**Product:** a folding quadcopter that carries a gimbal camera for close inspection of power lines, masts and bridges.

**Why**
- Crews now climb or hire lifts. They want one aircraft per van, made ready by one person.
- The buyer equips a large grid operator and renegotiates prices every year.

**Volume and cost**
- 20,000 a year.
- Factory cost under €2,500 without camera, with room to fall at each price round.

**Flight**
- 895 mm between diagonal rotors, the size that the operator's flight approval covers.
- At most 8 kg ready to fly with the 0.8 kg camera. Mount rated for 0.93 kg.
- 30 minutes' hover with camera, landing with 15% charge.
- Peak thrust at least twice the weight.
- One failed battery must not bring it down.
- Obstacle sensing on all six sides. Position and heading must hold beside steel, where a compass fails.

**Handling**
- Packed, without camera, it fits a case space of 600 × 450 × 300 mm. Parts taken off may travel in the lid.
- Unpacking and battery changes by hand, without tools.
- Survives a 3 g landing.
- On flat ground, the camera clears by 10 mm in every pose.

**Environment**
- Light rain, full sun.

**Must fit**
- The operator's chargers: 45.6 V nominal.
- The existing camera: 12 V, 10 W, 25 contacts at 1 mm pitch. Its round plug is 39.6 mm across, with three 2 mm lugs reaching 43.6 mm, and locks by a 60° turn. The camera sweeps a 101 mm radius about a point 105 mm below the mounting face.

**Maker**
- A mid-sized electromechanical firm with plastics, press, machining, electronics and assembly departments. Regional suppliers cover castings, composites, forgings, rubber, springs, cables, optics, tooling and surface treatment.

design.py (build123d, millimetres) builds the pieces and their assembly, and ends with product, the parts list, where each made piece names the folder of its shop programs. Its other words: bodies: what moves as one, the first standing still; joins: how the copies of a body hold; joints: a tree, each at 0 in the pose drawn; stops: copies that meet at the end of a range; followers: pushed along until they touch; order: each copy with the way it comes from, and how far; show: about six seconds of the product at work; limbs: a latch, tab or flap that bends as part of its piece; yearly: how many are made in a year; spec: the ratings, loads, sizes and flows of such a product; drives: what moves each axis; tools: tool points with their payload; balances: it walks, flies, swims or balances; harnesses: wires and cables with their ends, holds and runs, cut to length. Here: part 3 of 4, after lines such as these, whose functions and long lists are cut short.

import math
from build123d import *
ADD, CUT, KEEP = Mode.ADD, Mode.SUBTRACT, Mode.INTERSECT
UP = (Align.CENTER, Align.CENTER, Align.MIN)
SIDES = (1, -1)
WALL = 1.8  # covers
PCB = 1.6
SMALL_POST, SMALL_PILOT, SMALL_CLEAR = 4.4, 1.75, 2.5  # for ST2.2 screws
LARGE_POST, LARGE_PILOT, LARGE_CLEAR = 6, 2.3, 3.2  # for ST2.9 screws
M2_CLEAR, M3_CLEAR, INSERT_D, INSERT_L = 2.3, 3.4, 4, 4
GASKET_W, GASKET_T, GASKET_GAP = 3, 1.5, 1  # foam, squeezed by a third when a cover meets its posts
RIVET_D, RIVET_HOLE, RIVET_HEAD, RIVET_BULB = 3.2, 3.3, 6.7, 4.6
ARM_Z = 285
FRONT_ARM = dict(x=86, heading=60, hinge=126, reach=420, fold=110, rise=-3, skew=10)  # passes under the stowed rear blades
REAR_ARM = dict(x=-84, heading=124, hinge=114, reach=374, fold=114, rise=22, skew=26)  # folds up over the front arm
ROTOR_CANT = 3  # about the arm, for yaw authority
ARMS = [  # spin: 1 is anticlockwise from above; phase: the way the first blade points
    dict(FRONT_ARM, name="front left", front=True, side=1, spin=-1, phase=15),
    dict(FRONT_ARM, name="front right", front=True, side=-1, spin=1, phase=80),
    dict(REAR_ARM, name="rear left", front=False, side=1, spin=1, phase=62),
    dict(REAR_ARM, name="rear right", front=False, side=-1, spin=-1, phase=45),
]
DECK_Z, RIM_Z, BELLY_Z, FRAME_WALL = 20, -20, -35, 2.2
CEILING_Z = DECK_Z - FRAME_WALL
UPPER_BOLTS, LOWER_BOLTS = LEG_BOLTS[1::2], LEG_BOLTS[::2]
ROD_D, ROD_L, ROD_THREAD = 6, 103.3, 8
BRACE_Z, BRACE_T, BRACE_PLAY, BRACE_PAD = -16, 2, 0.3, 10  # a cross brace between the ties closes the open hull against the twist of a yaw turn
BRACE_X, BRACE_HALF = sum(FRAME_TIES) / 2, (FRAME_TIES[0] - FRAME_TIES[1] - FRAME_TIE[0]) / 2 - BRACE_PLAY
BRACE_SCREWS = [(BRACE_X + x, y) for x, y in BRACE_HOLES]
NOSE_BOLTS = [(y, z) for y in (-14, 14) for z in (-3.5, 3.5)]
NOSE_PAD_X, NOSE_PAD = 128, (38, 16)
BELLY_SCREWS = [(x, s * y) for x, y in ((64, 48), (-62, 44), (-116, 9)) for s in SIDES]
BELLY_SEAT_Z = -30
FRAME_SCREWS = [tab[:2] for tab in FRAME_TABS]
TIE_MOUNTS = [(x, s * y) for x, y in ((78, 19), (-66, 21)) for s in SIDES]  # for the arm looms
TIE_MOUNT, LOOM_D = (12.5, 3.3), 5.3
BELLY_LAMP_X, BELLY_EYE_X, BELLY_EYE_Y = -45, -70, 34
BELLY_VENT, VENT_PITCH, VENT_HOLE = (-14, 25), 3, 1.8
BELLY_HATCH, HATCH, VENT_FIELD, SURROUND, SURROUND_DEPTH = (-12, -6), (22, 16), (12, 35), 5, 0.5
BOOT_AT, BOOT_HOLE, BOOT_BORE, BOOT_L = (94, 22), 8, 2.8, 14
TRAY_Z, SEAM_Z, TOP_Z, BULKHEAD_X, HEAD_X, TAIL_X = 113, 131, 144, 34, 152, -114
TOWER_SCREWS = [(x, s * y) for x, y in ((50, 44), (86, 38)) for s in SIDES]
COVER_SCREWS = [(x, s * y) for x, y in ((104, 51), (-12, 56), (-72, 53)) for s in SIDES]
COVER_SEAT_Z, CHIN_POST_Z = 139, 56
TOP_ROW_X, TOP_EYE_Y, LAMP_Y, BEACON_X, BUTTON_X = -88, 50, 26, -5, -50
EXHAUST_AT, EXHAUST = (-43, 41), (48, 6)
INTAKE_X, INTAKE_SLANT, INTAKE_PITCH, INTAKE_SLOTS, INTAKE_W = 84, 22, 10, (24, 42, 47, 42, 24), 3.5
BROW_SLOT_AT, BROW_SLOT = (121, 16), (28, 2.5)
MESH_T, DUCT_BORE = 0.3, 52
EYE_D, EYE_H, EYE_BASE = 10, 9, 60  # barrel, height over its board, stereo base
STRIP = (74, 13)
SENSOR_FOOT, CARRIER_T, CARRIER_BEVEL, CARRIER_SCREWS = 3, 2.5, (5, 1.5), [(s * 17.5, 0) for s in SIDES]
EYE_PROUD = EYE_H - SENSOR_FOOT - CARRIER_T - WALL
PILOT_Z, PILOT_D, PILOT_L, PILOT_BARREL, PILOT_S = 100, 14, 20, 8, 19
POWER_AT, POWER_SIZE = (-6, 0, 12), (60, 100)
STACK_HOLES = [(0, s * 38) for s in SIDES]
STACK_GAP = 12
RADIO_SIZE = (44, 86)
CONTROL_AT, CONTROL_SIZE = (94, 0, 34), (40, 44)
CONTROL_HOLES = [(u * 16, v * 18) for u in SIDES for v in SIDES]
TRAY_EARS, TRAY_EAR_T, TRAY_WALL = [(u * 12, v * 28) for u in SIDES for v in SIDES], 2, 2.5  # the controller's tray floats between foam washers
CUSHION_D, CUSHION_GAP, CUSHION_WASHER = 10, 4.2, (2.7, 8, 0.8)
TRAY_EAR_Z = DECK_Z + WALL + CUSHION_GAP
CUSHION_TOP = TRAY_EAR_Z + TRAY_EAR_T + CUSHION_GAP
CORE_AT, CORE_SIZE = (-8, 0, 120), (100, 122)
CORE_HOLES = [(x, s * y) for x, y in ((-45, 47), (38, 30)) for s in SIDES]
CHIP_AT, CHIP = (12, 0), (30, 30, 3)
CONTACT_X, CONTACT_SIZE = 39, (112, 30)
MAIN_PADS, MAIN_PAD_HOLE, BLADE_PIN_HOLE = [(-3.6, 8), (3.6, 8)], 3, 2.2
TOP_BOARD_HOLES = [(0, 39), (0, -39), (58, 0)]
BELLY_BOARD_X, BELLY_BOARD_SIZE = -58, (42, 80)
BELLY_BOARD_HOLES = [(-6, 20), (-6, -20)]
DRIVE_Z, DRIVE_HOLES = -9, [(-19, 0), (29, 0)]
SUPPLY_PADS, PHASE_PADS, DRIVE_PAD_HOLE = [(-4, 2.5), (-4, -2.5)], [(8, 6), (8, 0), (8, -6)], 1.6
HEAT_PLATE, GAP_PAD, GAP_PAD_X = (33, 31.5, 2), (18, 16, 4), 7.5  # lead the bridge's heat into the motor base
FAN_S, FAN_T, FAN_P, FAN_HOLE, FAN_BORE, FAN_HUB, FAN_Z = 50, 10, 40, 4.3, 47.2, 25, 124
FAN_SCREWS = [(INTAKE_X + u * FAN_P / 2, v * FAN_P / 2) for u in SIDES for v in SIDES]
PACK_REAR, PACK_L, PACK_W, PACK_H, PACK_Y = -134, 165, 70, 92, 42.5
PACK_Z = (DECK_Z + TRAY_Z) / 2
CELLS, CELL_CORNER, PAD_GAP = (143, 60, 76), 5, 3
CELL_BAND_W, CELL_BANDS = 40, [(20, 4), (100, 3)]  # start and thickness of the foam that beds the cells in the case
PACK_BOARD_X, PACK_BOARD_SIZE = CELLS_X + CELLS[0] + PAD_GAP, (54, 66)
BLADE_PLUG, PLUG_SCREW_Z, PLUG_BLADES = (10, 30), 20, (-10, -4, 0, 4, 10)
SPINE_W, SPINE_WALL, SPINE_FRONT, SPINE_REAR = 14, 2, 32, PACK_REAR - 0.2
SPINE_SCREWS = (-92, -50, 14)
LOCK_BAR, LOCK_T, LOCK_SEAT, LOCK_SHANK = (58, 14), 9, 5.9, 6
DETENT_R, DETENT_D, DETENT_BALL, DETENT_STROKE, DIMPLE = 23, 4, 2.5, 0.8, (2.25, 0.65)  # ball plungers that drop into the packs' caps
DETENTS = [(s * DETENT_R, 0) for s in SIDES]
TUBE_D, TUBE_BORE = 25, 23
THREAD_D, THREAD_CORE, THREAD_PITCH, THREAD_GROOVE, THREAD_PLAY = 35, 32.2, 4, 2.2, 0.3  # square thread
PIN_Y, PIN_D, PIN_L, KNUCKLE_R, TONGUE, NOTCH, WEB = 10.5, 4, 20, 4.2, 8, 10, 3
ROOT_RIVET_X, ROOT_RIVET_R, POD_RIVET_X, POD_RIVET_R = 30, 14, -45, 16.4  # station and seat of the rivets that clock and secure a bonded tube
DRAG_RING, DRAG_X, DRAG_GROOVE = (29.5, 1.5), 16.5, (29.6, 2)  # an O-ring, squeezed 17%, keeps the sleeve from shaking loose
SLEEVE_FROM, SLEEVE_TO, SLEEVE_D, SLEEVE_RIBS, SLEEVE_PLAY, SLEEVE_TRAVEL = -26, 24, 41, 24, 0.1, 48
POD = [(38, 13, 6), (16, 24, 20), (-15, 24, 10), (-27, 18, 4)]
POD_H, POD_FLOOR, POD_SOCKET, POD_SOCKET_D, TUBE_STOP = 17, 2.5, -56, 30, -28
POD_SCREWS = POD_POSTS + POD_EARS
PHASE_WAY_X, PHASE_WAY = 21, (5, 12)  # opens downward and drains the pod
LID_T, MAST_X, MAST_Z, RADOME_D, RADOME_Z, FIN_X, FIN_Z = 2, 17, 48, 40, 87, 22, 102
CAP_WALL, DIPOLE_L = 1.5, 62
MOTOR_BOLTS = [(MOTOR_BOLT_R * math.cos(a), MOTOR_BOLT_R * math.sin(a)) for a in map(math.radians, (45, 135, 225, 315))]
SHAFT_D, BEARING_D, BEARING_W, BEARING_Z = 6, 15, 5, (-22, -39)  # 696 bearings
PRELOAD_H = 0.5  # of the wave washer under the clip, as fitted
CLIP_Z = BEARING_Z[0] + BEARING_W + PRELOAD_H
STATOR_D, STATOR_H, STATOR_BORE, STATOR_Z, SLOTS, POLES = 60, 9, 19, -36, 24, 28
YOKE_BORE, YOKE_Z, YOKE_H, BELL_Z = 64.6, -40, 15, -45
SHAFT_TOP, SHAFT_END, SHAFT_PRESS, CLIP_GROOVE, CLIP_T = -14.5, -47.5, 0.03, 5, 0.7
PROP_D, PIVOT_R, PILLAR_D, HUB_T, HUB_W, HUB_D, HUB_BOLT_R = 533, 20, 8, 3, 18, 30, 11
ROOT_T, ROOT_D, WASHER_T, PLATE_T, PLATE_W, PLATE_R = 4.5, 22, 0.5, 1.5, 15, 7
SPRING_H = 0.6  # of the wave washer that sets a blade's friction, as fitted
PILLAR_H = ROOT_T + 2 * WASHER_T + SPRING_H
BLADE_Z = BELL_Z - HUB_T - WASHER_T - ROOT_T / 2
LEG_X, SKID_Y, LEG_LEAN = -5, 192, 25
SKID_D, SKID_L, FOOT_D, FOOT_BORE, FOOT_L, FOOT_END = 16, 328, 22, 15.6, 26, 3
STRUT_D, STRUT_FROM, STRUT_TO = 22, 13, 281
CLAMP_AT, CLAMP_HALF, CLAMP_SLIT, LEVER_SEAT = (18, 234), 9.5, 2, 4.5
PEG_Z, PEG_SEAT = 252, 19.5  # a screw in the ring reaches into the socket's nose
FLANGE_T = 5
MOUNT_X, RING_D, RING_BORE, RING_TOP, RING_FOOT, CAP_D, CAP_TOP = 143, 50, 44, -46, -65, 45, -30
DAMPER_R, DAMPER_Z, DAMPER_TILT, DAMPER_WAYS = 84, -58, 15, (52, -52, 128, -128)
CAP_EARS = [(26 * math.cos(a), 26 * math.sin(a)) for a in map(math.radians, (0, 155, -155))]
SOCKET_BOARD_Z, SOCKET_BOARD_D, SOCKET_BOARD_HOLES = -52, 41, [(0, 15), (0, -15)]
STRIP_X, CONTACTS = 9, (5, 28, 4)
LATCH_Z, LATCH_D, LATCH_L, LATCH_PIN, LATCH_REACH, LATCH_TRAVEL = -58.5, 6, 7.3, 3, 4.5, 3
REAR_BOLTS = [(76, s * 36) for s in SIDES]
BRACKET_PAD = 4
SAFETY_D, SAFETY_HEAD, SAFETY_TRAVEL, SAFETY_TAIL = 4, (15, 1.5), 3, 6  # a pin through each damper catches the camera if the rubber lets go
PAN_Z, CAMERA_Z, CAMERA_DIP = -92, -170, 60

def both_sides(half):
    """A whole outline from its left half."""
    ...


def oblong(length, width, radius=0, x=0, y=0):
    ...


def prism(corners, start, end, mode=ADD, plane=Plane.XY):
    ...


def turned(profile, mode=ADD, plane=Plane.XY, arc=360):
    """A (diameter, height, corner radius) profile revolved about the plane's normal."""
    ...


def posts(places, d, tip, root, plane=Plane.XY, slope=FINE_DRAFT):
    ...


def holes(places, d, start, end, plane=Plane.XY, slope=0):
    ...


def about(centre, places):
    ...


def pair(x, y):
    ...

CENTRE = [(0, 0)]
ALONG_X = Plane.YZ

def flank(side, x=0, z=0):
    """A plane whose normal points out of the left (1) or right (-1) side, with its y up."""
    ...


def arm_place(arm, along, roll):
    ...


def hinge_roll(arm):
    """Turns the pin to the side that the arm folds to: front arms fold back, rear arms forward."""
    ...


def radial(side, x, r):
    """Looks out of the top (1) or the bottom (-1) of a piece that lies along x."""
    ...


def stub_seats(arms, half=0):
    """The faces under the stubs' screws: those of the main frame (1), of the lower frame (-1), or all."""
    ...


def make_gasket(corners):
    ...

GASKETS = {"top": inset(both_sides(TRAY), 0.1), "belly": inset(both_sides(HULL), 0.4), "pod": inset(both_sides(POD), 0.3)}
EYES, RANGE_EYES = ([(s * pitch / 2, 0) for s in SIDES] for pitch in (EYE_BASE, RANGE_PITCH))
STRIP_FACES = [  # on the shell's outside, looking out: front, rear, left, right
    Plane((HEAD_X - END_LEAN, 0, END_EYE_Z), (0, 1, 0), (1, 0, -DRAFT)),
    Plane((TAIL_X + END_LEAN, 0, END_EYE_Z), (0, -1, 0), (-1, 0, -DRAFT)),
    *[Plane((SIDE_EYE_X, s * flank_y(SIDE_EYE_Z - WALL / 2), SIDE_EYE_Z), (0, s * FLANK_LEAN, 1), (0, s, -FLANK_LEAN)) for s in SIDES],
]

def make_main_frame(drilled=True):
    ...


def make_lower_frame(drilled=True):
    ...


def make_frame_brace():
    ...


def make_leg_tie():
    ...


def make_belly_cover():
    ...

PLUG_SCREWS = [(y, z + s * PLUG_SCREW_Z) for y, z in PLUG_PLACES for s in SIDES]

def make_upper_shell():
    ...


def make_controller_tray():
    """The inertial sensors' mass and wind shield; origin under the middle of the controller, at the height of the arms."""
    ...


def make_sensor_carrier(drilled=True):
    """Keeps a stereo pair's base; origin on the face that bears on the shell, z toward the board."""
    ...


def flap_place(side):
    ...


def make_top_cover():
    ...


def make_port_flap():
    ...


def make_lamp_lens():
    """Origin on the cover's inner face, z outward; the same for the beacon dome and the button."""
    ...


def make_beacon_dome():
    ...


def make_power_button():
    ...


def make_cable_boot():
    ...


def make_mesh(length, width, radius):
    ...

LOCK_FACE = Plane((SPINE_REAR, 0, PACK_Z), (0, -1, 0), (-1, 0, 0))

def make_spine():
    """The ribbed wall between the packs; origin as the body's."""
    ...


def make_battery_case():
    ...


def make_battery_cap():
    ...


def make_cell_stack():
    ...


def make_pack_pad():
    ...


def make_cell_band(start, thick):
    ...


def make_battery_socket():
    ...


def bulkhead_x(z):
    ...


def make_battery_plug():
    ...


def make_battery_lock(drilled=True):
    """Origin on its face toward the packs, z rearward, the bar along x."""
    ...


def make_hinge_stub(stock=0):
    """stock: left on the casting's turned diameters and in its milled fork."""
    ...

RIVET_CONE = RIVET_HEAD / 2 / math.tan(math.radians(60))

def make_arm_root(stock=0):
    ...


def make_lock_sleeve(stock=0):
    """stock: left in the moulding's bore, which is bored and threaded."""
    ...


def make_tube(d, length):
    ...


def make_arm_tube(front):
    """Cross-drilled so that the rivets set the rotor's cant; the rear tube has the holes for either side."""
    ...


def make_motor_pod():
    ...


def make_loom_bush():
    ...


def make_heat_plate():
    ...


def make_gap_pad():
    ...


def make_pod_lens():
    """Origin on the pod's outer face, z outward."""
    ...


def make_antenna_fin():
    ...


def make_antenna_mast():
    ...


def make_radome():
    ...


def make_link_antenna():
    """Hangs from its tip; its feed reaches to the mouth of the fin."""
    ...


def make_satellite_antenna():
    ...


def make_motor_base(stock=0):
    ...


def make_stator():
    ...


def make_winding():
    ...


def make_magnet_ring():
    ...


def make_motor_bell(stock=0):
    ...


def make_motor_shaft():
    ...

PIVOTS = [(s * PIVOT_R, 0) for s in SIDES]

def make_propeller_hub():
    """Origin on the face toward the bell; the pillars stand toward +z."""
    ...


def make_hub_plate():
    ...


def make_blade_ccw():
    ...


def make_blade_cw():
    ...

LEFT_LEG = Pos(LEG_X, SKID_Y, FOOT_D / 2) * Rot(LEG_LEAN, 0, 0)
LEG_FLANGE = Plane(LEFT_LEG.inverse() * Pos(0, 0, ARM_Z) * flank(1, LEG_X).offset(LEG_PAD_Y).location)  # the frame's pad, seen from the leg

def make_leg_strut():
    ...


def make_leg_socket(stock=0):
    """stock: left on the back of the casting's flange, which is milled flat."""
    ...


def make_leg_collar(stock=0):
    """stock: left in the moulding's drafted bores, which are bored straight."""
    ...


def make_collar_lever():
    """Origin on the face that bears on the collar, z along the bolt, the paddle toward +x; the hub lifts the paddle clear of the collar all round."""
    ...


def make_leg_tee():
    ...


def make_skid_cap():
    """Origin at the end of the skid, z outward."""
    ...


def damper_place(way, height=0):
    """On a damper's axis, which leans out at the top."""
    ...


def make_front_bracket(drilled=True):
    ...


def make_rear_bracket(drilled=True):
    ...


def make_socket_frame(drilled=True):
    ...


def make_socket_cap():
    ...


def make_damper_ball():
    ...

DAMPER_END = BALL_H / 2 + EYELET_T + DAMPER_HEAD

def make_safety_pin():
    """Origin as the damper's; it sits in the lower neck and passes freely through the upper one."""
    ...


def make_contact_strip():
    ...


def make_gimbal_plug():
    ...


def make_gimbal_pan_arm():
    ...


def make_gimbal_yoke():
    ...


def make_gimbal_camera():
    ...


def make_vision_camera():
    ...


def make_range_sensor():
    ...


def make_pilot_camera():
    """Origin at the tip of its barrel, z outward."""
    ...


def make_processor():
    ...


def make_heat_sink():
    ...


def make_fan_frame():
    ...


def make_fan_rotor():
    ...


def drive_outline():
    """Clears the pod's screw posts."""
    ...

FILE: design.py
BOARDS = {  # outline, screw holes and their diameter
    "drive": (drive_outline(), DRIVE_HOLES, SMALL_CLEAR),
    "power": (oblong(*POWER_SIZE, 3), STACK_HOLES, LARGE_CLEAR),
    "radio": (oblong(*RADIO_SIZE, 3), STACK_HOLES, LARGE_CLEAR),
    "control": (oblong(*CONTROL_SIZE, 3), CONTROL_HOLES, SMALL_CLEAR),
    "core": (both_sides([(CORE_SIZE[0] / 2, CORE_SIZE[1] / 2, 1), (3, CORE_SIZE[1] / 2, 2), (3, 52, 2), (-CORE_SIZE[0] / 2, 52, 3)]), CORE_HOLES, SMALL_CLEAR),
    "contact": (oblong(*CONTACT_SIZE, 2), [], 0),
    "pack": (oblong(*PACK_BOARD_SIZE, 4), [], 0),
    "vision": (oblong(*STRIP, 1), [], 0),
    "top": (both_sides([(BEACON_X - TOP_ROW_X + 6, 7, 2), (11, 7, 2), (11, 56.5, 2), (-9, 56.5, 2)]), TOP_BOARD_HOLES, SMALL_CLEAR),
    "belly": (oblong(*BELLY_BOARD_SIZE, 2), BELLY_BOARD_HOLES, SMALL_CLEAR),
    "socket": (oblong(SOCKET_BOARD_D, SOCKET_BOARD_D, SOCKET_BOARD_D / 2 - 1), SOCKET_BOARD_HOLES, SMALL_CLEAR),
}
BOARD_WINDOWS = {"drive": [oblong(*PHASE_WAY, 2, PHASE_WAY_X)]}
HEAVY_PINS = {"drive": [(SUPPLY_PADS + PHASE_PADS, DRIVE_PAD_HOLE)],
              "contact": [(MAIN_PADS, MAIN_PAD_HOLE), ([(s * PACK_Y, v) for s in SIDES for v in PLUG_BLADES], BLADE_PIN_HOLE)], "pack": [([(0, v) for v in PLUG_BLADES], BLADE_PIN_HOLE)]}


def make_board(name):
    corners, *screws = BOARDS[name]
    with BuildPart() as board:
        prism(corners, 0, PCB)
        for window in BOARD_WINDOWS.get(name, []):
            prism(window, 0, PCB, CUT)
        for places, d in (screws, *HEAVY_PINS.get(name, [])):
            if places:
                holes(places, d, 0, PCB)
    return board.part


# Standard parts

def hexagon(flats, start, end, mode=ADD, plane=Plane.XY):
    r = flats / math.sqrt(3)
    prism([(r * math.cos(k * math.pi / 3), r * math.sin(k * math.pi / 3)) for k in range(6)], start, end, mode, plane)


def make_cap_screw(d, length):
    """ISO 4762"""
    head, key = {2: (3.8, 1.5), 3: (5.5, 2.5)}[d]
    with BuildPart() as screw:
        turned([(0, -length), (0.76 * d, -length), (d, 0.12 * d - length), (d, 0), (head, 0), (head, 0.9 * d), (head - 0.2 * d, d), (0, d)])
        hexagon(key, 0.45 * d, d, CUT)
    return screw.part


def make_button_screw(length):
    """ISO 7380 M3"""
    with BuildPart() as screw:
        turned([(0, -length), (2.3, -length), (3, 0.36 - length), (3, 0), (5.7, 0), (5.7, 0.25), (4.6, 1.1), (2.6, 1.65), (0, 1.65)])
        hexagon(2, 0.6, 2, CUT)
    return screw.part


def make_tapping_screw(d, length):
    head, high = 1.9 * d, 0.83 * d
    with BuildPart() as screw:
        turned([(0, -length), (0.2 * d, -length), (d, 0.8 * d - length), (d, 0), (head, 0), (head, 0.58 * high), (0.66 * head, high), (0, high)])
        for size in ((d, d / 4), (d / 4, d)):
            prism(oblong(*size), high / 2, high, CUT)
    return screw.part


def make_ring(bore, outside, start, end):
    with BuildPart() as ring:
        turned([(bore, start), (outside, start), (outside, end), (bore, end)])
    return ring.part


def make_shaft_clip():
    """DIN 6799 5"""
    with BuildPart() as clip:
        turned([(CLIP_GROOVE, 0), (11, 0), (11, CLIP_T), (CLIP_GROOVE, CLIP_T)])
        prism([(0, -1.8), (6, -2.6), (6, 2.6), (0, 1.8)], 0, CLIP_T, CUT)
    return clip.part


def make_clamp_bolt():
    """ISO 4017 M4x30"""
    with BuildPart() as bolt:
        hexagon(7, 0, 2.8)
        posts(CENTRE, 4, -30, 0, slope=0)
    return bolt.part


def make_clamp_nut():
    """ISO 10511 M4"""
    with BuildPart() as nut:
        hexagon(7, 0, 3.4)
        posts(CENTRE, 6.6, 5, 3.4, slope=0)
        holes(CENTRE, 4, 0, 5)
    return nut.part


def make_blind_rivet(seat_r, sunk):
    """As set in an arm's tube; origin on the seat of its head."""
    grip = seat_r - math.sqrt(TUBE_BORE ** 2 - RIVET_BULB ** 2) / 2
    head = [(RIVET_D, (RIVET_D / RIVET_HEAD - 1) * RIVET_CONE), (RIVET_HEAD, 0), (1.8, 0.2)] if sunk else [(RIVET_D, 0), (RIVET_HEAD, 0), (RIVET_HEAD, 0.4), (RIVET_D, 1.3), (1.8, 1.3)]
    with BuildPart() as rivet:
        turned([(0, -grip - RIVET_D), (RIVET_D, -grip - RIVET_D), (RIVET_BULB, -grip - 1.2), (RIVET_BULB, -grip), (RIVET_D, -grip), *head, (1.8, -1), (0, -1)])
    return rivet.part


BALL_CENTRE = DETENT_BALL / 2 / math.sin(math.atan2(DIMPLE[0] / 2, DIMPLE[1])) - DIMPLE[1] - (PACK_REAR - SPINE_REAR)  # over the lock's face, seated in its dimple


def make_detent_body():
    """Of a ball plunger M4 x 9; origin at its nose."""
    with BuildPart() as body:
        turned([(DETENT_BALL + 0.05, 0), (DETENT_D - 0.8, 0), (DETENT_D, 0.4), (DETENT_D, LOCK_T), (0, LOCK_T), (0, DETENT_BALL + 0.1), (DETENT_BALL + 0.05, DETENT_BALL + 0.1)])
        prism(oblong(0.6, DETENT_D), LOCK_T - 0.7, LOCK_T, CUT)
    return body.part


def make_detent_ball():
    with BuildPart() as ball:
        Sphere(DETENT_BALL / 2)
    return ball.part


def make_push_washer():
    with BuildPart() as washer:
        turned([(11.5, 0), (11.5, 0.8), (11.1, 0.8), (11.1, 0.2), (7, 0.2), (SAFETY_D, 1.1), (SAFETY_D, 0.9), (7, 0)])
    return washer.part


def make_tie_mount():
    side, high = TIE_MOUNT
    with BuildPart() as mount:
        prism(oblong(side, side, 1), 0, 1)
        prism(oblong(7, 3.5), 1, high)
        prism(oblong(3.4, side), 1, high - 0.9, CUT)
    return mount.part


def make_standoff():
    flats, stud = 5.5, 6
    with BuildPart() as standoff:
        Cylinder(0.59 * flats, STACK_GAP, align=UP)
        chamfer(standoff.edges().filter_by(GeomType.CIRCLE), 0.08 * flats)
        hexagon(flats, 0, STACK_GAP, KEEP, Plane.XY.rotated((0, 0, 30)))
        holes(CENTRE, 3, STACK_GAP - stud, STACK_GAP)
        turned([(0, 0), (2.35, 0), (2.35, -0.75), (3, -0.75), (3, 0.3 - stud), (2.4, -stud), (0, -stud)])
    return standoff.part


def make_wave_washer(bore, outside, height, sheet=0.15):
    """Three waves, at their working height."""
    wave, turns = (height - sheet) / 2, [math.radians(a) for a in range(0, 360, 10)]
    rims = [Edge.make_spline([(d / 2 * math.cos(a), d / 2 * math.sin(a), wave + wave * math.cos(3 * a)) for a in turns], periodic=True) for d in (bore, outside)]
    with BuildPart() as washer:
        extrude(Face.make_surface_from_curves(*rims), sheet, dir=(0, 0, 1))
    return washer.part


def make_lock_screw():
    """Shoulder screw 5 x 6, M4; origin where the shoulder seats."""
    with BuildPart() as screw:
        turned([(0, -8), (3.2, -8), (4, -7.6), (4, -2), (3, -2), (3, 0), (5, 0), (5, LOCK_SHANK - 1), (4.7, LOCK_SHANK - 1), (4.7, LOCK_SHANK), (9, LOCK_SHANK), (9, LOCK_SHANK + 3.6), (8.2, LOCK_SHANK + 4), (0, LOCK_SHANK + 4)])
        hexagon(2.5, LOCK_SHANK + 2, LOCK_SHANK + 4, CUT)
    return screw.part


def make_latch_body():
    """Of an indexing plunger M6; origin at its nose, z outward."""
    with BuildPart() as body:
        turned([(LATCH_PIN + 0.05, 0), (LATCH_D, 0), (LATCH_D, LATCH_L), (8, LATCH_L), (8, LATCH_L + 2), (LATCH_PIN + 0.05, LATCH_L + 2)])
    return body.part


def make_drag_ring():
    with BuildPart() as ring:
        Torus(sum(DRAG_RING) / 2, DRAG_RING[1] / 2)
    return ring.part


def make_latch_pin():
    with BuildPart() as plunger:
        turned([(0, -LATCH_REACH), (LATCH_PIN, -LATCH_REACH, 0.5), (LATCH_PIN, LATCH_L + 2), (9, LATCH_L + 2), (9, LATCH_L + 6, 1), (0, LATCH_L + 6)])
    return plunger.part


# Where the copies stand

BODY = Pos(0, 0, ARM_Z)
MOUNT = BODY * Pos(MOUNT_X, 0)
FLIP = Rot(180, 0, 0)
TO_X = ALONG_X.location


def at(places, z, frame=BODY, turn=Location()):
    return [frame * Pos(x, y, z) * turn for x, y in places]


def each(frames, places, z, turn=Location()):
    return [place for frame in frames for place in at(places, z, frame, turn)]


def tube_length(arm):
    return arm["reach"] + TUBE_STOP - arm["hinge"] - TUBE_SEAT


TUBE_SEAT = NOTCH + WEB + 0.5
HINGES = [BODY * arm_place(a, a["hinge"], hinge_roll(a)) for a in ARMS]
PODS = [BODY * arm_place(a, a["reach"], a["spin"] * ROTOR_CANT) for a in ARMS]
ROTORS = [pod * Rot(0, 0, a["phase"] - a["side"] * a["heading"]) for pod, a in zip(PODS, ARMS)]
BLADE_PIVOTS = [[rotor * Rot(0, 0, turn) * Pos(PIVOT_R, 0, BLADE_Z) for turn in (0, 180)] for rotor in ROTORS]
PLATE_Z = BELL_Z - HUB_T - PILLAR_H - PLATE_T
HEAT_PLATE_TOP = POD_FLOOR - POD_H + HEAT_PLATE[2]
LEGS = [Pos(LEG_X, 0) * Rot(0, 0, turn) * Pos(-LEG_X, 0) * LEFT_LEG for turn in (0, 180)]
LEG_PADS = [leg * LEG_FLANGE.location for leg in LEGS]
LEVERS = [leg * Plane((CLAMP_AT[0], CLAMP_HALF, CLAMP_AT[1]), (0, 0, 1), (0, 1, 0)).location for leg in LEGS]
PACKS = [BODY * Pos(PACK_REAR, s * PACK_Y, PACK_Z) for s in SIDES]
LOCK = BODY * LOCK_FACE.location
LATCH = MOUNT * Pos(0, -RING_BORE / 2, LATCH_Z) * Rot(90, 0, 0)
POWER = BODY * Pos(POWER_AT) * FLIP
RADIO = POWER * Pos(0, 0, PCB + STACK_GAP)
CONTROL, CORE = BODY * Pos(CONTROL_AT), BODY * Pos(CORE_AT)
CONTACT = BODY * Plane((CONTACT_X + PCB, 0, PACK_Z), (0, -1, 0), (-1, 0, 0)).location

STRIPS = [BODY * face.offset(EYE_PROUD - EYE_H - PCB).location for face in STRIP_FACES]
PEGS = [leg * flank(-1, 0, PEG_Z).offset(PEG_SEAT).location for leg in LEGS]
DAMPERS = [MOUNT * damper_place(way) for way in DAMPER_WAYS]
TOP_BOARD = BODY * Pos(TOP_ROW_X, 0, TOP_Z - EYE_H - PCB)
BELLY_BOARD = BODY * Pos(BELLY_BOARD_X, 0, BELLY_Z + EYE_H + PCB) * FLIP
SOCKET_BOARD = MOUNT * Pos(0, 0, SOCKET_BOARD_Z + PCB) * FLIP
PILOT = BODY * Pos(HEAD_X, 0, PILOT_Z) * TO_X
FAN = BODY * Pos(INTAKE_X, 0, FAN_Z)
QUARTER = Rot(0, 0, 90)
ROOF_Z, FLOOR_Z = TOP_Z - WALL, BELLY_Z + WALL

if __name__ == "__main__":
    small_screw, large_screw = make_tapping_screw(2.2, 6.5), make_tapping_screw(2.9, 9.5)
    cap_screw, button_screw, short_screw, ear_screw = make_cap_screw(3, 8), make_button_screw(8), make_button_screw(6), make_cap_screw(2, 6)
    bracket_screw, fan_screw, insert = make_cap_screw(3, 10), make_tapping_screw(2.9, 16), make_ring(3, INSERT_D, -INSERT_L, 0)
    stub, root, sleeve, pod, pod_lens = make_hinge_stub(), make_arm_root(), make_lock_sleeve(), make_motor_pod(), make_pod_lens()
    pin, front_tube, rear_tube = make_ring(0, PIN_D, 0, PIN_L), make_arm_tube(True), make_arm_tube(False)
    fin, mast, radome, dipole, helix = make_antenna_fin(), make_antenna_mast(), make_radome(), make_link_antenna(), make_satellite_antenna()
    base, stator, winding, magnets, bell, shaft, clip = make_motor_base(), make_stator(), make_winding(), make_magnet_ring(), make_motor_bell(), make_motor_shaft(), make_shaft_clip()
    inner_ring, outer_ring = make_ring(SHAFT_D, 8.9, 0, BEARING_W), make_ring(9, BEARING_D, 0, BEARING_W)
    hub, plate, washer, blade_cw, blade_ccw = make_propeller_hub(), make_hub_plate(), make_ring(PILLAR_D + 0.2, 15, 0, WASHER_T), make_blade_cw(), make_blade_ccw()
    leg_socket, collar, lever, tee, skid_cap = make_leg_socket(), make_leg_collar(), make_collar_lever(), make_leg_tee(), make_skid_cap()
    strut, skid, clamp_bolt, clamp_nut = make_leg_strut(), make_tube(SKID_D, SKID_L), make_clamp_bolt(), make_clamp_nut()
    case, pack_cap, cells, pack_socket, pack_plug = make_battery_case(), make_battery_cap(), make_cell_stack(), make_battery_socket(), make_battery_plug()
    drive_board, pack_board, vision_board = make_board("drive"), make_board("pack"), make_board("vision")
    eye, ranger, lens, dome, flap = make_vision_camera(), make_range_sensor(), make_lamp_lens(), make_beacon_dome(), make_port_flap()
    tie_mount, mesh, standoff, damper = make_tie_mount(), make_mesh(EXHAUST[0] + 4, EXHAUST[1] + 4, 3), make_standoff(), make_damper_ball()
    rod, rod_screw, drag_ring, bush, pad, blade_spring = make_leg_tie(), make_cap_screw(3, 16), make_drag_ring(), make_loom_bush(), make_pack_pad(), make_wave_washer(PILLAR_D + 0.2, 14, SPRING_H)
    stub_screw, root_rivet, pod_rivet, preload = make_button_screw(10), make_blind_rivet(ROOT_RIVET_R, True), make_blind_rivet(POD_RIVET_R, False), make_wave_washer(SHAFT_D + 0.2, 8.8, PRELOAD_H, 0.1)
    heat_plate, gap_pad, pod_gasket, carrier = make_heat_plate(), make_gap_pad(), make_gasket(GASKETS["pod"]), make_sensor_carrier()
    cushion, cushion_washer = make_ring(SMALL_POST + 0.2, CUSHION_D, 0, CUSHION_GAP), make_ring(*CUSHION_WASHER[:2], 0, CUSHION_WASHER[2])
    rear_band, front_band = (make_cell_band(*band) for band in CELL_BANDS)
    detent_body, detent_ball, safety_pin, push_washer = make_detent_body(), make_detent_ball(), make_safety_pin(), make_push_washer()

    assembly = Compound(children=[
        BODY * make_main_frame(),  # Main frame-1
        BODY * make_lower_frame(),  # Lower frame-1
        *[p * large_screw for p in at(FRAME_SCREWS, -FRAME_WALL, turn=FLIP)],  # Frame screw
        BODY * Pos(BRACE_X, 0, BRACE_Z - BRACE_T) * make_frame_brace(),  # Frame brace-1
        *[p * insert for p in at(BRACE_SCREWS, BRACE_Z, turn=FLIP)],  # Brace insert
        *[p * short_screw for p in at(BRACE_SCREWS, BRACE_Z - BRACE_T, turn=FLIP)],  # Brace screw
        *[p * insert for p in each(LEG_PADS, UPPER_BOLTS, 0)],  # Leg insert
        *[p * insert for p in at(NOSE_BOLTS, NOSE_PAD_X, BODY * TO_X)],  # Nose insert
        *[p * insert for p in at(STACK_HOLES, 0, POWER)],  # Deck insert
        *[p * tie_mount for p in at(TIE_MOUNTS, CEILING_Z, turn=FLIP)],  # Tie mount
        POWER * make_board("power"),  # Power board-1
        *[p * standoff for p in at(STACK_HOLES, PCB, POWER)],  # Standoff
        RADIO * make_board("radio"),  # Radio board-1
        *[p * short_screw for p in at(STACK_HOLES, PCB, RADIO)],  # Radio screw
        BODY * make_belly_cover(),  # Belly cover-1
        BODY * Pos(0, 0, RIM_Z - GASKET_GAP) * make_gasket(GASKETS["belly"]),  # Belly gasket-1
        BODY * Pos(*BELLY_VENT, FLOOR_Z) * make_mesh(VENT_FIELD[0] + 2, VENT_FIELD[1] + 1, 3),  # Belly mesh-1
        *[p * small_screw for p in at(BELLY_SCREWS, BELLY_SEAT_Z - 1.5, turn=FLIP)],  # Belly screw
        *[p * insert for p in at(REAR_BOLTS, BELLY_Z, turn=FLIP)],  # Belly insert
        BELLY_BOARD * make_board("belly"),  # Belly sensor board-1
        *[p * small_screw for p in at(BELLY_BOARD_HOLES, 0, BELLY_BOARD, FLIP)],  # Belly board screw
        BODY * Pos(*BOOT_AT, BELLY_Z) * make_cable_boot(),  # Cable boot-1
        BODY * make_spine(),  # Spine-1
        *[p * large_screw for p in at([(x, 0) for x in SPINE_SCREWS], CEILING_Z, turn=FLIP)],  # Spine screw
        BODY * make_upper_shell(),  # Upper shell-1
        *[p * large_screw for p in at(TOWER_SCREWS, DECK_Z + WALL) + at([(x, 0) for x in SPINE_SCREWS], TRAY_Z + WALL)],  # Shell screw
        CONTACT * make_board("contact"),  # Contact board-1
        *[p * pack_plug for p in at([(-s * PACK_Y, 0) for s in SIDES], PCB, CONTACT)],  # Battery plug
        *[BODY * Pos(bulkhead_x(z) - 0.02, y, z) * TO_X * FLIP * small_screw for y, z in PLUG_SCREWS],  # Plug screw
        *[p * cushion for z in (TRAY_EAR_Z, CUSHION_TOP) for p in at(about(CONTROL_AT, TRAY_EARS), z - CUSHION_GAP)],  # Tray cushion
        BODY * Pos(CONTROL_AT[:2]) * make_controller_tray(),  # Controller tray-1
        *[p * cushion_washer for p in at(about(CONTROL_AT, TRAY_EARS), CUSHION_TOP)],  # Cushion washer
        *[p * small_screw for p in at(about(CONTROL_AT, TRAY_EARS), CUSHION_TOP + CUSHION_WASHER[2])],  # Cushion screw
        CONTROL * make_board("control"),  # Flight controller-1
        *[p * small_screw for p in at(CONTROL_HOLES, PCB, CONTROL)],  # Controller screw
        CORE * make_board("core"),  # Processor board-1
        *[p * small_screw for p in at(CORE_HOLES, PCB, CORE)],  # Processor screw
        CORE * Pos(*CHIP_AT, PCB) * make_processor(),  # Vision processor-1
        CORE * Pos(*CHIP_AT, PCB + CHIP[2]) * make_heat_sink(),  # Heat sink-1
        *[p * vision_board for p in STRIPS],  # Vision board
        *[p * eye for p in each(STRIPS, EYES, PCB) + at(pair(0, TOP_EYE_Y), PCB, TOP_BOARD) + at(pair(BELLY_EYE_X - BELLY_BOARD_X, BELLY_EYE_Y), PCB, BELLY_BOARD)],  # Vision camera
        *[p * ranger for p in each(STRIPS, CENTRE, PCB) + at(CENTRE, PCB, TOP_BOARD, QUARTER) + at([(BELLY_EYE_X - BELLY_BOARD_X, 0)], PCB, BELLY_BOARD, QUARTER)],  # Range sensor
        *[p * carrier for p in each(STRIPS, CENTRE, PCB + SENSOR_FOOT + CARRIER_T, FLIP)],  # Sensor carrier
        *[p * ear_screw for p in each(STRIPS, CARRIER_SCREWS, PCB + EYE_H - EYE_PROUD)],  # Carrier screw
        PILOT * make_pilot_camera(),  # Pilot camera-1
        BODY * make_top_cover(),  # Top cover-1
        BODY * Pos(0, 0, SEAM_Z - GASKET_T) * make_gasket(GASKETS["top"]),  # Top gasket-1
        *[p * small_screw for p in at(COVER_SCREWS, COVER_SEAT_Z + 1.5)],  # Cover screw
        TOP_BOARD * make_board("top"),  # Top sensor board-1
        *[p * small_screw for p in at(TOP_BOARD_HOLES, 0, TOP_BOARD, FLIP)],  # Top board screw
        *[p * lens for p in at(pair(TOP_ROW_X, LAMP_Y), ROOF_Z) + at(pair(BELLY_LAMP_X, LAMP_Y), FLOOR_Z, turn=FLIP)],  # Lamp lens
        *[p * dome for p in at([(BEACON_X, 0)], ROOF_Z) + at([(BELLY_LAMP_X, 0)], FLOOR_Z, turn=FLIP)],  # Beacon dome
        BODY * Pos(BUTTON_X, 0, ROOF_Z) * make_power_button(),  # Power button-1
        *[BODY * flap_place(s) * flap for s in SIDES],  # Port flap
        *[p * mesh for p in at(pair(*EXHAUST_AT), ROOF_Z - MESH_T)],  # Vent mesh
        BODY * Pos(INTAKE_X, 0, ROOF_Z - MESH_T) * make_ring(0, FAN_S, 0, MESH_T),  # Intake mesh-1
        BODY * Pos(BROW_SLOT_AT[0], 0, ROOF_Z - MESH_T) * make_mesh(6, 64, 2),  # Brow mesh-1
        FAN * make_fan_frame(),  # Fan frame-1
        FAN * make_fan_rotor(),  # Fan rotor-1
        *[p * fan_screw for p in at(FAN_SCREWS, FAN_Z, turn=FLIP)],  # Fan screw
        *[p * case for p in PACKS],  # Battery case
        *[p * pack_cap for p in PACKS],  # Battery cap
        *[p * cells for p in PACKS],  # Cell stack
        *[p * Pos(x, 0) * pad for p in PACKS for x in (WALL, PACK_BOARD_X - PAD_GAP)],  # Pack pad
        *[p * rear_band for p in PACKS],  # Rear cell band
        *[p * front_band for p in PACKS],  # Front cell band
        *[p * Pos(PACK_BOARD_X, 0) * TO_X * pack_board for p in PACKS],  # Pack board
        *[p * Pos(PACK_BOARD_X + PCB, 0) * TO_X * pack_socket for p in PACKS],  # Battery socket
        LOCK * make_ring(4, 5, -8, 0),  # Lock insert-1
        LOCK * make_battery_lock(),  # Battery lock-1
        *[p * detent_body for p in at(DETENTS, 0, LOCK)],  # Detent body
        *[p * detent_ball for p in at(DETENTS, BALL_CENTRE, LOCK)],  # Detent ball
        LOCK * make_lock_screw(),  # Lock screw-1
        *[p * stub for p in HINGES],  # Hinge stub
        *[BODY * seat.location * stub_screw for seat in stub_seats(ARMS)],  # Stub screw
        *[p * root for p in HINGES],  # Arm root
        *[p * Pos(0, PIN_Y, -PIN_L / 2) * pin for p in HINGES],  # Hinge pin
        *[p * sleeve for p in HINGES],  # Lock sleeve
        *[p * Pos(DRAG_X, 0) * TO_X * drag_ring for p in HINGES],  # Sleeve O-ring
        *[p * Pos(TUBE_SEAT, 0) * TO_X * front_tube for p in HINGES[:2]],  # Front arm tube
        *[p * Pos(TUBE_SEAT, 0) * TO_X * rear_tube for p in HINGES[2:]],  # Rear arm tube
        *[p * radial(s, ROOT_RIVET_X, ROOT_RIVET_R) * root_rivet for p in HINGES for s in SIDES],  # Root rivet
        *[p * radial(s, POD_RIVET_X, POD_RIVET_R) * pod_rivet for p in PODS for s in SIDES],  # Pod rivet
        *[p * pod for p in PODS],  # Motor pod
        *[p * bush for p in PODS],  # Loom bush
        *[p * Pos(POD[0][0], 0) * TO_X * pod_lens for p in PODS],  # Pod lens
        *[p * heat_plate for p in each(PODS, CENTRE, POD_FLOOR - POD_H)],  # Heat plate
        *[p * gap_pad for p in each(PODS, [(GAP_PAD_X, 0)], HEAT_PLATE_TOP)],  # Gap pad
        *[p * pod_gasket for p in each(PODS, CENTRE, POD_H - GASKET_T)],  # Pod gasket
        *[p * drive_board for p in each(PODS, CENTRE, DRIVE_Z)],  # Motor drive
        *[p * small_screw for p in each(PODS, DRIVE_HOLES, DRIVE_Z + PCB)],  # Drive screw
        *[p * fin for p in PODS[:2]],  # Antenna fin
        *[p * Pos(FIN_X, 0, FIN_Z - CAP_WALL) * dipole for p in PODS[:2]],  # Link antenna
        *[p * mast for p in PODS[2:]],  # Antenna mast
        *[p * Pos(MAST_X, 0, MAST_Z + 3) * helix for p in PODS[2:]],  # Satellite antenna
        *[p * Pos(MAST_X, 0, MAST_Z) * radome for p in PODS[2:]],  # Radome
        *[p * small_screw for p in each(PODS, POD_SCREWS, POD_H + LID_T)],  # Pod screw
        *[p * base for p in PODS],  # Motor base
        *[p * button_screw for p in each(PODS, MOTOR_BOLTS, HEAT_PLATE_TOP)],  # Motor screw
        *[p * stator for p in each(PODS, CENTRE, STATOR_Z)],  # Stator
        *[p * winding for p in each(PODS, CENTRE, STATOR_Z)],  # Winding
        *[p * Pos(0, 0, z) * outer_ring for p in PODS for z in BEARING_Z],  # Bearing outer ring
        *[p * Pos(0, 0, z) * inner_ring for p in ROTORS for z in BEARING_Z],  # Bearing inner ring
        *[p * shaft for p in ROTORS],  # Motor shaft
        *[p * preload for p in each(ROTORS, CENTRE, CLIP_Z - PRELOAD_H)],  # Bearing wave washer
        *[p * clip for p in each(ROTORS, CENTRE, CLIP_Z)],  # Shaft clip
        *[p * bell for p in ROTORS],  # Motor bell
        *[p * magnets for p in each(ROTORS, CENTRE, YOKE_Z)],  # Magnet ring
        *[p * hub for p in each(ROTORS, CENTRE, BELL_Z, FLIP)],  # Propeller hub
        *[p * cap_screw for p in each(ROTORS, pair(0, HUB_BOLT_R), BELL_Z - HUB_T, FLIP)],  # Hub screw
        *[p * Pos(0, 0, z) * washer for pivots in BLADE_PIVOTS for p in pivots for z in (ROOT_T / 2, -ROOT_T / 2 - WASHER_T)],  # Blade washer
        *[p * blade_spring for p in each(ROTORS, PIVOTS, PLATE_Z + PLATE_T)],  # Blade wave washer
        *[p * blade_cw for a, pivots in zip(ARMS, BLADE_PIVOTS) for p in pivots if a["spin"] < 0],  # Blade CW
        *[p * blade_ccw for a, pivots in zip(ARMS, BLADE_PIVOTS) for p in pivots if a["spin"] > 0],  # Blade CCW
        *[p * plate for p in each(ROTORS, CENTRE, PLATE_Z)],  # Hub plate
        *[p * button_screw for p in each(ROTORS, PIVOTS, PLATE_Z, FLIP)],  # Pivot screw
        *[p * leg_socket for p in LEGS],  # Leg socket
        *[p * bracket_screw for p in each(LEG_PADS, UPPER_BOLTS, FLANGE_T)],  # Leg screw
        *[p * rod for p in at(LOWER_BOLTS, -ROD_L / 2, BODY * flank(1, LEG_X).location)],  # Leg tie
        *[p * rod_screw for p in each(LEG_PADS, LOWER_BOLTS, FLANGE_T)],  # Tie screw
        *[p * collar for p in LEGS],  # Leg collar
        *[p * button_screw for p in PEGS],  # Collar screw
        *[p * lever for p in LEVERS],  # Collar lever
        *[p * clamp_bolt for p in each(LEVERS, CENTRE, LEVER_SEAT)],  # Clamp bolt
        *[p * clamp_nut for p in each(LEVERS, CENTRE, -2 * CLAMP_HALF, FLIP)],  # Clamp nut
        *[p * strut for p in each(LEGS, CENTRE, STRUT_FROM)],  # Leg strut
        *[p * tee for p in LEGS],  # Leg tee
        *[p * Pos(-SKID_L / 2, 0) * TO_X * skid for p in LEGS],  # Skid
        *[p * Rot(0, 0, turn) * Pos(SKID_L / 2, 0) * TO_X * skid_cap for p in LEGS for turn in (0, 180)],  # Skid cap
        MOUNT * make_front_bracket(),  # Front bracket-1
        *[p * cap_screw for p in at(NOSE_BOLTS, NOSE_PAD_X + BRACKET_PAD - 0.02, BODY * TO_X)],  # Nose screw
        MOUNT * make_rear_bracket(),  # Rear bracket-1
        *[p * bracket_screw for p in at(REAR_BOLTS, BELLY_Z - BRACKET_PAD - 1, turn=FLIP)],  # Bracket screw
        *[p * damper for p in DAMPERS],  # Damper ball
        *[p * safety_pin for p in DAMPERS],  # Safety pin
        *[p * push_washer for p in each(DAMPERS, CENTRE, DAMPER_END + SAFETY_TRAVEL)],  # Safety washer
        MOUNT * make_socket_frame(),  # Socket frame-1
        LATCH * make_latch_body(),  # Latch body-1
        LATCH * make_latch_pin(),  # Latch pin-1
        MOUNT * make_socket_cap(),  # Socket cap-1
        *[p * ear_screw for p in at(CAP_EARS, RING_TOP + 1.5, MOUNT)],  # Cap screw
        SOCKET_BOARD * make_board("socket"),  # Socket board-1
        *[p * small_screw for p in at(SOCKET_BOARD_HOLES, PCB, SOCKET_BOARD)],  # Socket board screw
        SOCKET_BOARD * Pos(STRIP_X, 0, PCB) * make_contact_strip(),  # Contact strip-1
        MOUNT * make_gimbal_plug(),  # Gimbal plug-1
        MOUNT * make_gimbal_pan_arm(),  # Gimbal pan arm-1
        MOUNT * make_gimbal_yoke(),  # Gimbal yoke-1
        MOUNT * Pos(0, 0, CAMERA_Z) * Rot(0, CAMERA_DIP, 0) * make_gimbal_camera(),  # Gimbal camera-1
    ])


# The product

def point(frame, x=0, y=0, z=0):
    return [round(v, 3) for v in (frame * Pos(x, y, z)).position]


def way(frame, x=0, y=0, z=1):
    return [round(v, 6) for v in ((frame * Pos(x, y, z)).position - frame.position).normalized()]


def some(name, count, batch=0):
    """The names of count copies; batch picks the second, third ... such lot."""
    return [f"{name}-{batch * count + k + 1}" for k in range(count)]


def put(copies, direction=(0, 0, 1), travel=30):
    return {"put": [copies] if isinstance(copies, str) else copies, "from": list(direction), "travel": travel}


def group(name, first, *steps):
    return {"group": name, "steps": [{"put": [first]}, *steps]}


def made(name, material, finish, **more):
    return {name: {"folder": name.lower().replace(" ", "_"), "material": material, "finish": finish, **more}}


def bought(name, what, material, finish, grams, **more):
    return {name: {"bought": what, "material": material, "finish": finish, "grams": grams, **more}}


def thread(male, d, pitch, start, end):
    return {"male": male, "d": d, "pitch": pitch, "from": start, "to": end}


NYLON, BLEND, CAST = "PA6-GF30", "PC-ABS", "aluminium A380"
DARK, GREY, BLACK, CARBON, DARK_PAINT = "#383b3f plastic", "#666d76 plastic", "#1d1e20 plastic", "#302e2e plastic", "#34363a paint"
STATOR = "wound brushless outrunner motor stator 6009, 24 slots, 130 KV, 52 V, 700 W"
GIMBAL = "three-axis gimbal camera with brushless motors and bayonet plug, 12 V 10 W"
FAN_UNIT = "axial fan 50 x 50 x 10, 12 V, 18 m3/h"
PLUNGER = "miniature sprung indexing plunger M6 with knob, pin 3, stroke 3"
DETENT = "sprung ball plunger M4 x 9, slotted, ball 2.5, stroke 0.8, 4 to 9 N, with a locking patch"
STANDARD = {  # the machine screws come with a thread-locking patch
    "TAPPING 2.2x6.5": ["Belly screw", "Belly board screw", "Plug screw", "Controller screw", "Cushion screw", "Processor screw", "Cover screw", "Top board screw", "Drive screw", "Pod screw", "Socket board screw"],
    "TAPPING 2.9x9.5": ["Frame screw", "Spine screw", "Shell screw"], "TAPPING 2.9x16": ["Fan screw"],
    "ISO4762 M2x6": ["Cap screw", "Carrier screw"], "ISO4762 M3x8": ["Hub screw", "Nose screw"], "ISO4762 M3x10": ["Bracket screw", "Leg screw"], "ISO4762 M3x16": ["Tie screw"],
    "ISO7380 M3x6": ["Radio screw", "Brace screw"], "ISO7380 M3x8": ["Motor screw", "Pivot screw", "Collar screw"], "ISO7380 M3x10": ["Stub screw"], "ISO4017 M4x30": ["Clamp bolt"], "ISO10511 M4": ["Clamp nut"],
    "INSERT M3x4": ["Leg insert", "Nose insert", "Deck insert", "Belly insert", "Brace insert"], "INSERT M4x8": ["Lock insert"],
    "ORING 29.5x1.5": ["Sleeve O-ring"], "ISO2338 4x20": ["Hinge pin"], "DIN6799 5": ["Shaft clip"], "BEARING 696": ["Bearing outer ring", "Bearing inner ring"],
}
PIECES = {
    **made("Main frame", NYLON, DARK), **made("Lower frame", NYLON, DARK), **made("Belly cover", BLEND, DARK), **made("Upper shell", BLEND, DARK), **made("Top cover", "ASA", GREY), **made("Spine", NYLON, BLACK),
    **made("Port flap", "silicone", "#565c64 rubber"), **made("Power button", "rubber EPDM", "#666d76 rubber"), **made("Cable boot", "rubber EPDM", "black rubber"),
    **made("Lamp lens", "PC", "#e8ecef plastic"), **made("Beacon dome", "PC", "#f2f2ea plastic"), **made("Pod lens", "PC", "#b8281e plastic"),
    **made("Battery case", "PC-ABS V0", "#474b52 plastic"), **made("Battery cap", "PC-ABS V0", "#2c2e32 plastic"), **made("Battery lock", NYLON, BLACK),
    **made("Heat sink", "aluminium 6063-T6", "aluminium"), **made("Heat plate", "aluminium 5052-H32", "aluminium"), **made("Sensor carrier", CAST, "aluminium"), **made("Controller tray", "zinc", "zinc"),
    **made("Top gasket", "foam", "black rubber"), **made("Belly gasket", "foam", "black rubber"), **made("Pod gasket", "foam", "black rubber"),  # closed-cell, self-adhesive
    **made("Hinge stub", CAST, DARK_PAINT), **made("Arm root", CAST, DARK_PAINT),
    **made("Lock sleeve", NYLON, BLACK), **made("Loom bush", "rubber EPDM", "black rubber"), **made("Leg tie", "aluminium 6061-T6", "aluminium"),
    **made("Motor pod", NYLON, BLACK), **made("Antenna fin", "PC", BLACK), **made("Antenna mast", "PC", BLACK), **made("Radome", "PC", "#4a4d54 plastic"),
    **made("Motor base", CAST, "black paint"), **made("Motor bell", CAST, "black paint"), **made("Motor shaft", "stainless steel 420", "stainless steel"),
    **made("Propeller hub", "aluminium 7075-T6", "black anodised aluminium"), **made("Hub plate", "aluminium 5052-H32", "black anodised aluminium"),
    **made("Blade CW", NYLON, "#26282b plastic"), **made("Blade CCW", NYLON, "#26282b plastic"),
    **made("Leg socket", CAST, DARK_PAINT), **made("Leg collar", NYLON, BLACK), **made("Collar lever", NYLON, DARK), **made("Leg tee", NYLON, BLACK), **made("Skid cap", "rubber EPDM", "black rubber"),
    **made("Front bracket", CAST, DARK_PAINT), **made("Rear bracket", CAST, DARK_PAINT), **made("Socket frame", CAST, DARK_PAINT), **made("Socket cap", BLEND, DARK), **made("Damper ball", "silicone", "black rubber"),
    **made("Safety pin", NYLON, DARK), **made("Frame brace", "aluminium 5052-H32", "aluminium"),
    **{k: v for name in ("Motor drive", "Power board", "Radio board", "Flight controller", "Processor board", "Contact board", "Pack board", "Vision board", "Top sensor board", "Belly sensor board", "Socket board")
       for k, v in made(name, "FR4", "green plastic").items()},
    **{name: {"bought": what, **({"finish": "blackened steel"} if "screw" in name else {})} for what, names in STANDARD.items() for name in names},
    **bought("Front arm tube", f"roll-wrapped carbon tube 25 x 23 x {tube_length(FRONT_ARM)}, cross-drilled", "carbon fibre epoxy", CARBON, 29),
    **bought("Rear arm tube", f"roll-wrapped carbon tube 25 x 23 x {tube_length(REAR_ARM)}, cross-drilled", "carbon fibre epoxy", CARBON, 26),
    **bought("Leg strut", f"roll-wrapped carbon tube 22 x 20 x {STRUT_TO - STRUT_FROM}, ends notched", "carbon fibre epoxy", CARBON, 27),
    **bought("Skid", f"roll-wrapped carbon tube 16 x 14 x {SKID_L}", "carbon fibre epoxy", CARBON, 25),
    **bought("Stator", STATOR, "electrical steel", "steel", 85), **bought("Winding", STATOR, "copper", "copper", 55),
    **bought("Magnet ring", "outrunner motor rotor ring 67 x 15, 28 NdFeB poles", "steel", "blackened steel", 50),
    **bought("Blade washer", "ptfe washer 8.2 x 15 x 0.5", "PTFE", "white plastic", 0.15),
    **bought("Link antenna", "sleeve dipole antenna 2.4 and 5.8 GHz, on a feed stem with U.FL socket", "brass", "brass", 5),
    **bought("Satellite antenna", "multi-band GNSS helix antenna, on a feed stem with U.FL socket", "FR4", "copper", 14),
    **bought("Cell stack", "lithium polymer cell stack 12S, 45.6 V, 5.935 Ah, with a flex for its cell taps and thermistor", "lithium cells", "aluminium", 1190),
    **bought("Pack pad", "self-adhesive foam pad 50 x 30 x 4.5, squeezed to 3", "foam", "black rubber", 1.5),
    **bought("Rear cell band", "self-adhesive foam strip, 40 wide, 4 thick", "foam", "black rubber", 5), **bought("Front cell band", "self-adhesive foam strip, 40 wide, 3 thick", "foam", "black rubber", 4),
    **bought("Tray cushion", "soft polyurethane foam washer 4.6 x 10 x 6, squeezed to 4.2", "foam", "black rubber", 0.05),
    **bought("Cushion washer", "large washer 2.7 x 8 x 0.8", "steel", "zinc steel", 0.28),
    **bought("Gap pad", "soft silicone thermal gap pad 18 x 16 x 4, 6 W/mK", "silicone", "grey rubber", 3.4),
    **bought("Root rivet", "closed-end blind rivet 3.2 x 7.5, countersunk, aluminium, grip 1.5 to 3.5", "aluminium", "black anodised aluminium", 0.25, set=True),
    **bought("Pod rivet", "closed-end blind rivet 3.2 x 10.5, dome, aluminium, grip 5 to 6.5", "aluminium", "black anodised aluminium", 0.4, set=True),
    **bought("Bearing wave washer", "wave spring washer 6.2 x 8.8 x 0.1, for 6 mm shaft, 8 N", "spring steel", "steel", 0.03),
    **bought("Safety washer", "push-on retaining clip for 4 mm shaft, 11.5 across", "spring steel", "blackened steel", 0.2),
    **bought("Blade wave washer", "wave spring washer 8 x 14 x 0.15, for 8 mm shaft, 25 N", "spring steel", "steel", 0.12),
    **bought("Battery socket", "five-blade battery socket for boards, 60 V 60 A", "PBT-GF30", "black plastic", 8),
    **bought("Battery plug", "five-blade battery plug with ears, 60 V 60 A", "PBT-GF30", "black plastic", 8),
    **bought("Vision camera", "global-shutter camera module, 10 mm barrel, 3.3 V 0.15 W", "glass", "black plastic", 1.2),
    **bought("Range sensor", "infrared time-of-flight range module, 8 m, 3.3 V 0.2 W", "glass", "#1a1210 plastic", 1.5),
    **bought("Pilot camera", "wide-angle camera module 19 x 19, 5 V 0.6 W", "glass", "black plastic", 8),
    **bought("Vision processor", "vision system-on-module 30 x 30 with memory, flash, clock and camera inputs, solder-down, 3.3 V 3 W", "FR4", "nickel", 6),
    **bought("Fan frame", FAN_UNIT, "pbt, glass-filled", "black plastic", 13.9), **bought("Fan rotor", FAN_UNIT, "pbt, glass-filled", "black plastic", 9.6),
    **bought("Vent mesh", "water-repellent filter mesh 52 x 10, self-adhesive", "polyester mesh", "black plastic", 0.1),
    **bought("Intake mesh", "water-repellent filter mesh, 50 round, self-adhesive", "polyester mesh", "black plastic", 0.3),
    **bought("Brow mesh", "water-repellent filter mesh 64 x 6, self-adhesive", "polyester mesh", "black plastic", 0.1),
    **bought("Belly mesh", "water-repellent filter mesh 36 x 14, self-adhesive", "polyester mesh", "black plastic", 0.1),
    **bought("Tie mount", "cable tie mount 12.5 x 12.5, self-adhesive", "PA6", "black plastic", 0.25),
    **bought("Contact strip", "25-way spring contact strip, 1 mm pitch, free height 5, working height 3.4 to 4.6", "phosphor bronze", "gold", 1),
    **bought("Standoff", "male-female hexagon standoff M3 x 12 + 6, 5.5 across flats, brass", "brass", "brass", 2.7, threads=[thread(True, 3, 0.5, [0, 0, -0.75], [0, 0, -6]), thread(False, 3, 0.5, [0, 0, STACK_GAP], [0, 0, STACK_GAP - 6])]),
    **bought("Lock screw", "shoulder screw 5 x 6, M4, 12.9", "alloy steel 12.9", "blackened steel", 3.4, threads=[thread(True, 4, 0.7, [0, 0, -2], [0, 0, -8])]),
    **bought("Detent body", DETENT, "steel", "blackened steel", 0.67, threads=[thread(True, DETENT_D, 0.7, [0, 0, LOCK_T], [0, 0, 0])]), **bought("Detent ball", DETENT, "steel", "steel", 0.064),

    **bought("Latch body", PLUNGER, "steel", "blackened steel", 1.9, threads=[thread(True, LATCH_D, 1, [0, 0, LATCH_L], [0, 0, 0])]), **bought("Latch pin", PLUNGER, "steel", "blackened steel", 2.7),
    **bought("Gimbal plug", GIMBAL, "aluminium", DARK_PAINT, 95), **bought("Gimbal pan arm", GIMBAL, "aluminium", DARK_PAINT, 135),
    **bought("Gimbal yoke", GIMBAL, "aluminium", DARK_PAINT, 120), **bought("Gimbal camera", GIMBAL, "aluminium", "#232427 paint", 450),
}

ABOVE, BELOW, AHEAD, BEHIND = (0, 0, 1), (0, 0, -1), (1, 0, 0), (-1, 0, 0)
SLEEVE_TURN = 360 * SLEEVE_TRAVEL / THREAD_PITCH
bodies, joins, joints, stops, drives, order = {"airframe": ["Main frame-1"]}, [], [], [], [], [{"put": ["Main frame-1"]}]
stowed, propeller_steps, antenna_steps = [], [], []
MESHES = [*some("Vent mesh", 2), "Intake mesh-1", "Brow mesh-1"]  # keep rain out of the vents

order += [put(some("Deck insert", 2) + some("Tie mount", 4), BELOW, 60), put("Lower frame-1", BELOW, 40), put(some("Frame screw", 6), BELOW, 50), put(some("Brace insert", 8), BELOW)]
order += [put(some("Leg insert", 2, k), way(pad)) for k, pad in enumerate(LEG_PADS)] + [put(some("Nose insert", 4), AHEAD)]
joins.append(["Lower frame-1", "Main frame-1", "glue"])
# The inserts are knurled and set with heat
joins += [[c, "Main frame-1" if z > 0 else "Lower frame-1", "press"] for c, (_, z) in zip(some("Leg insert", 4) + some("Nose insert", 4), 2 * UPPER_BOLTS + NOSE_BOLTS)]
joins += [[c, "Main frame-1", "press"] for c in some("Deck insert", 2)] + [[c, "Main frame-1", "glue"] for c in some("Tie mount", 4)]
joins += [[c, "Lower frame-1", "press"] for c in some("Brace insert", 8)]
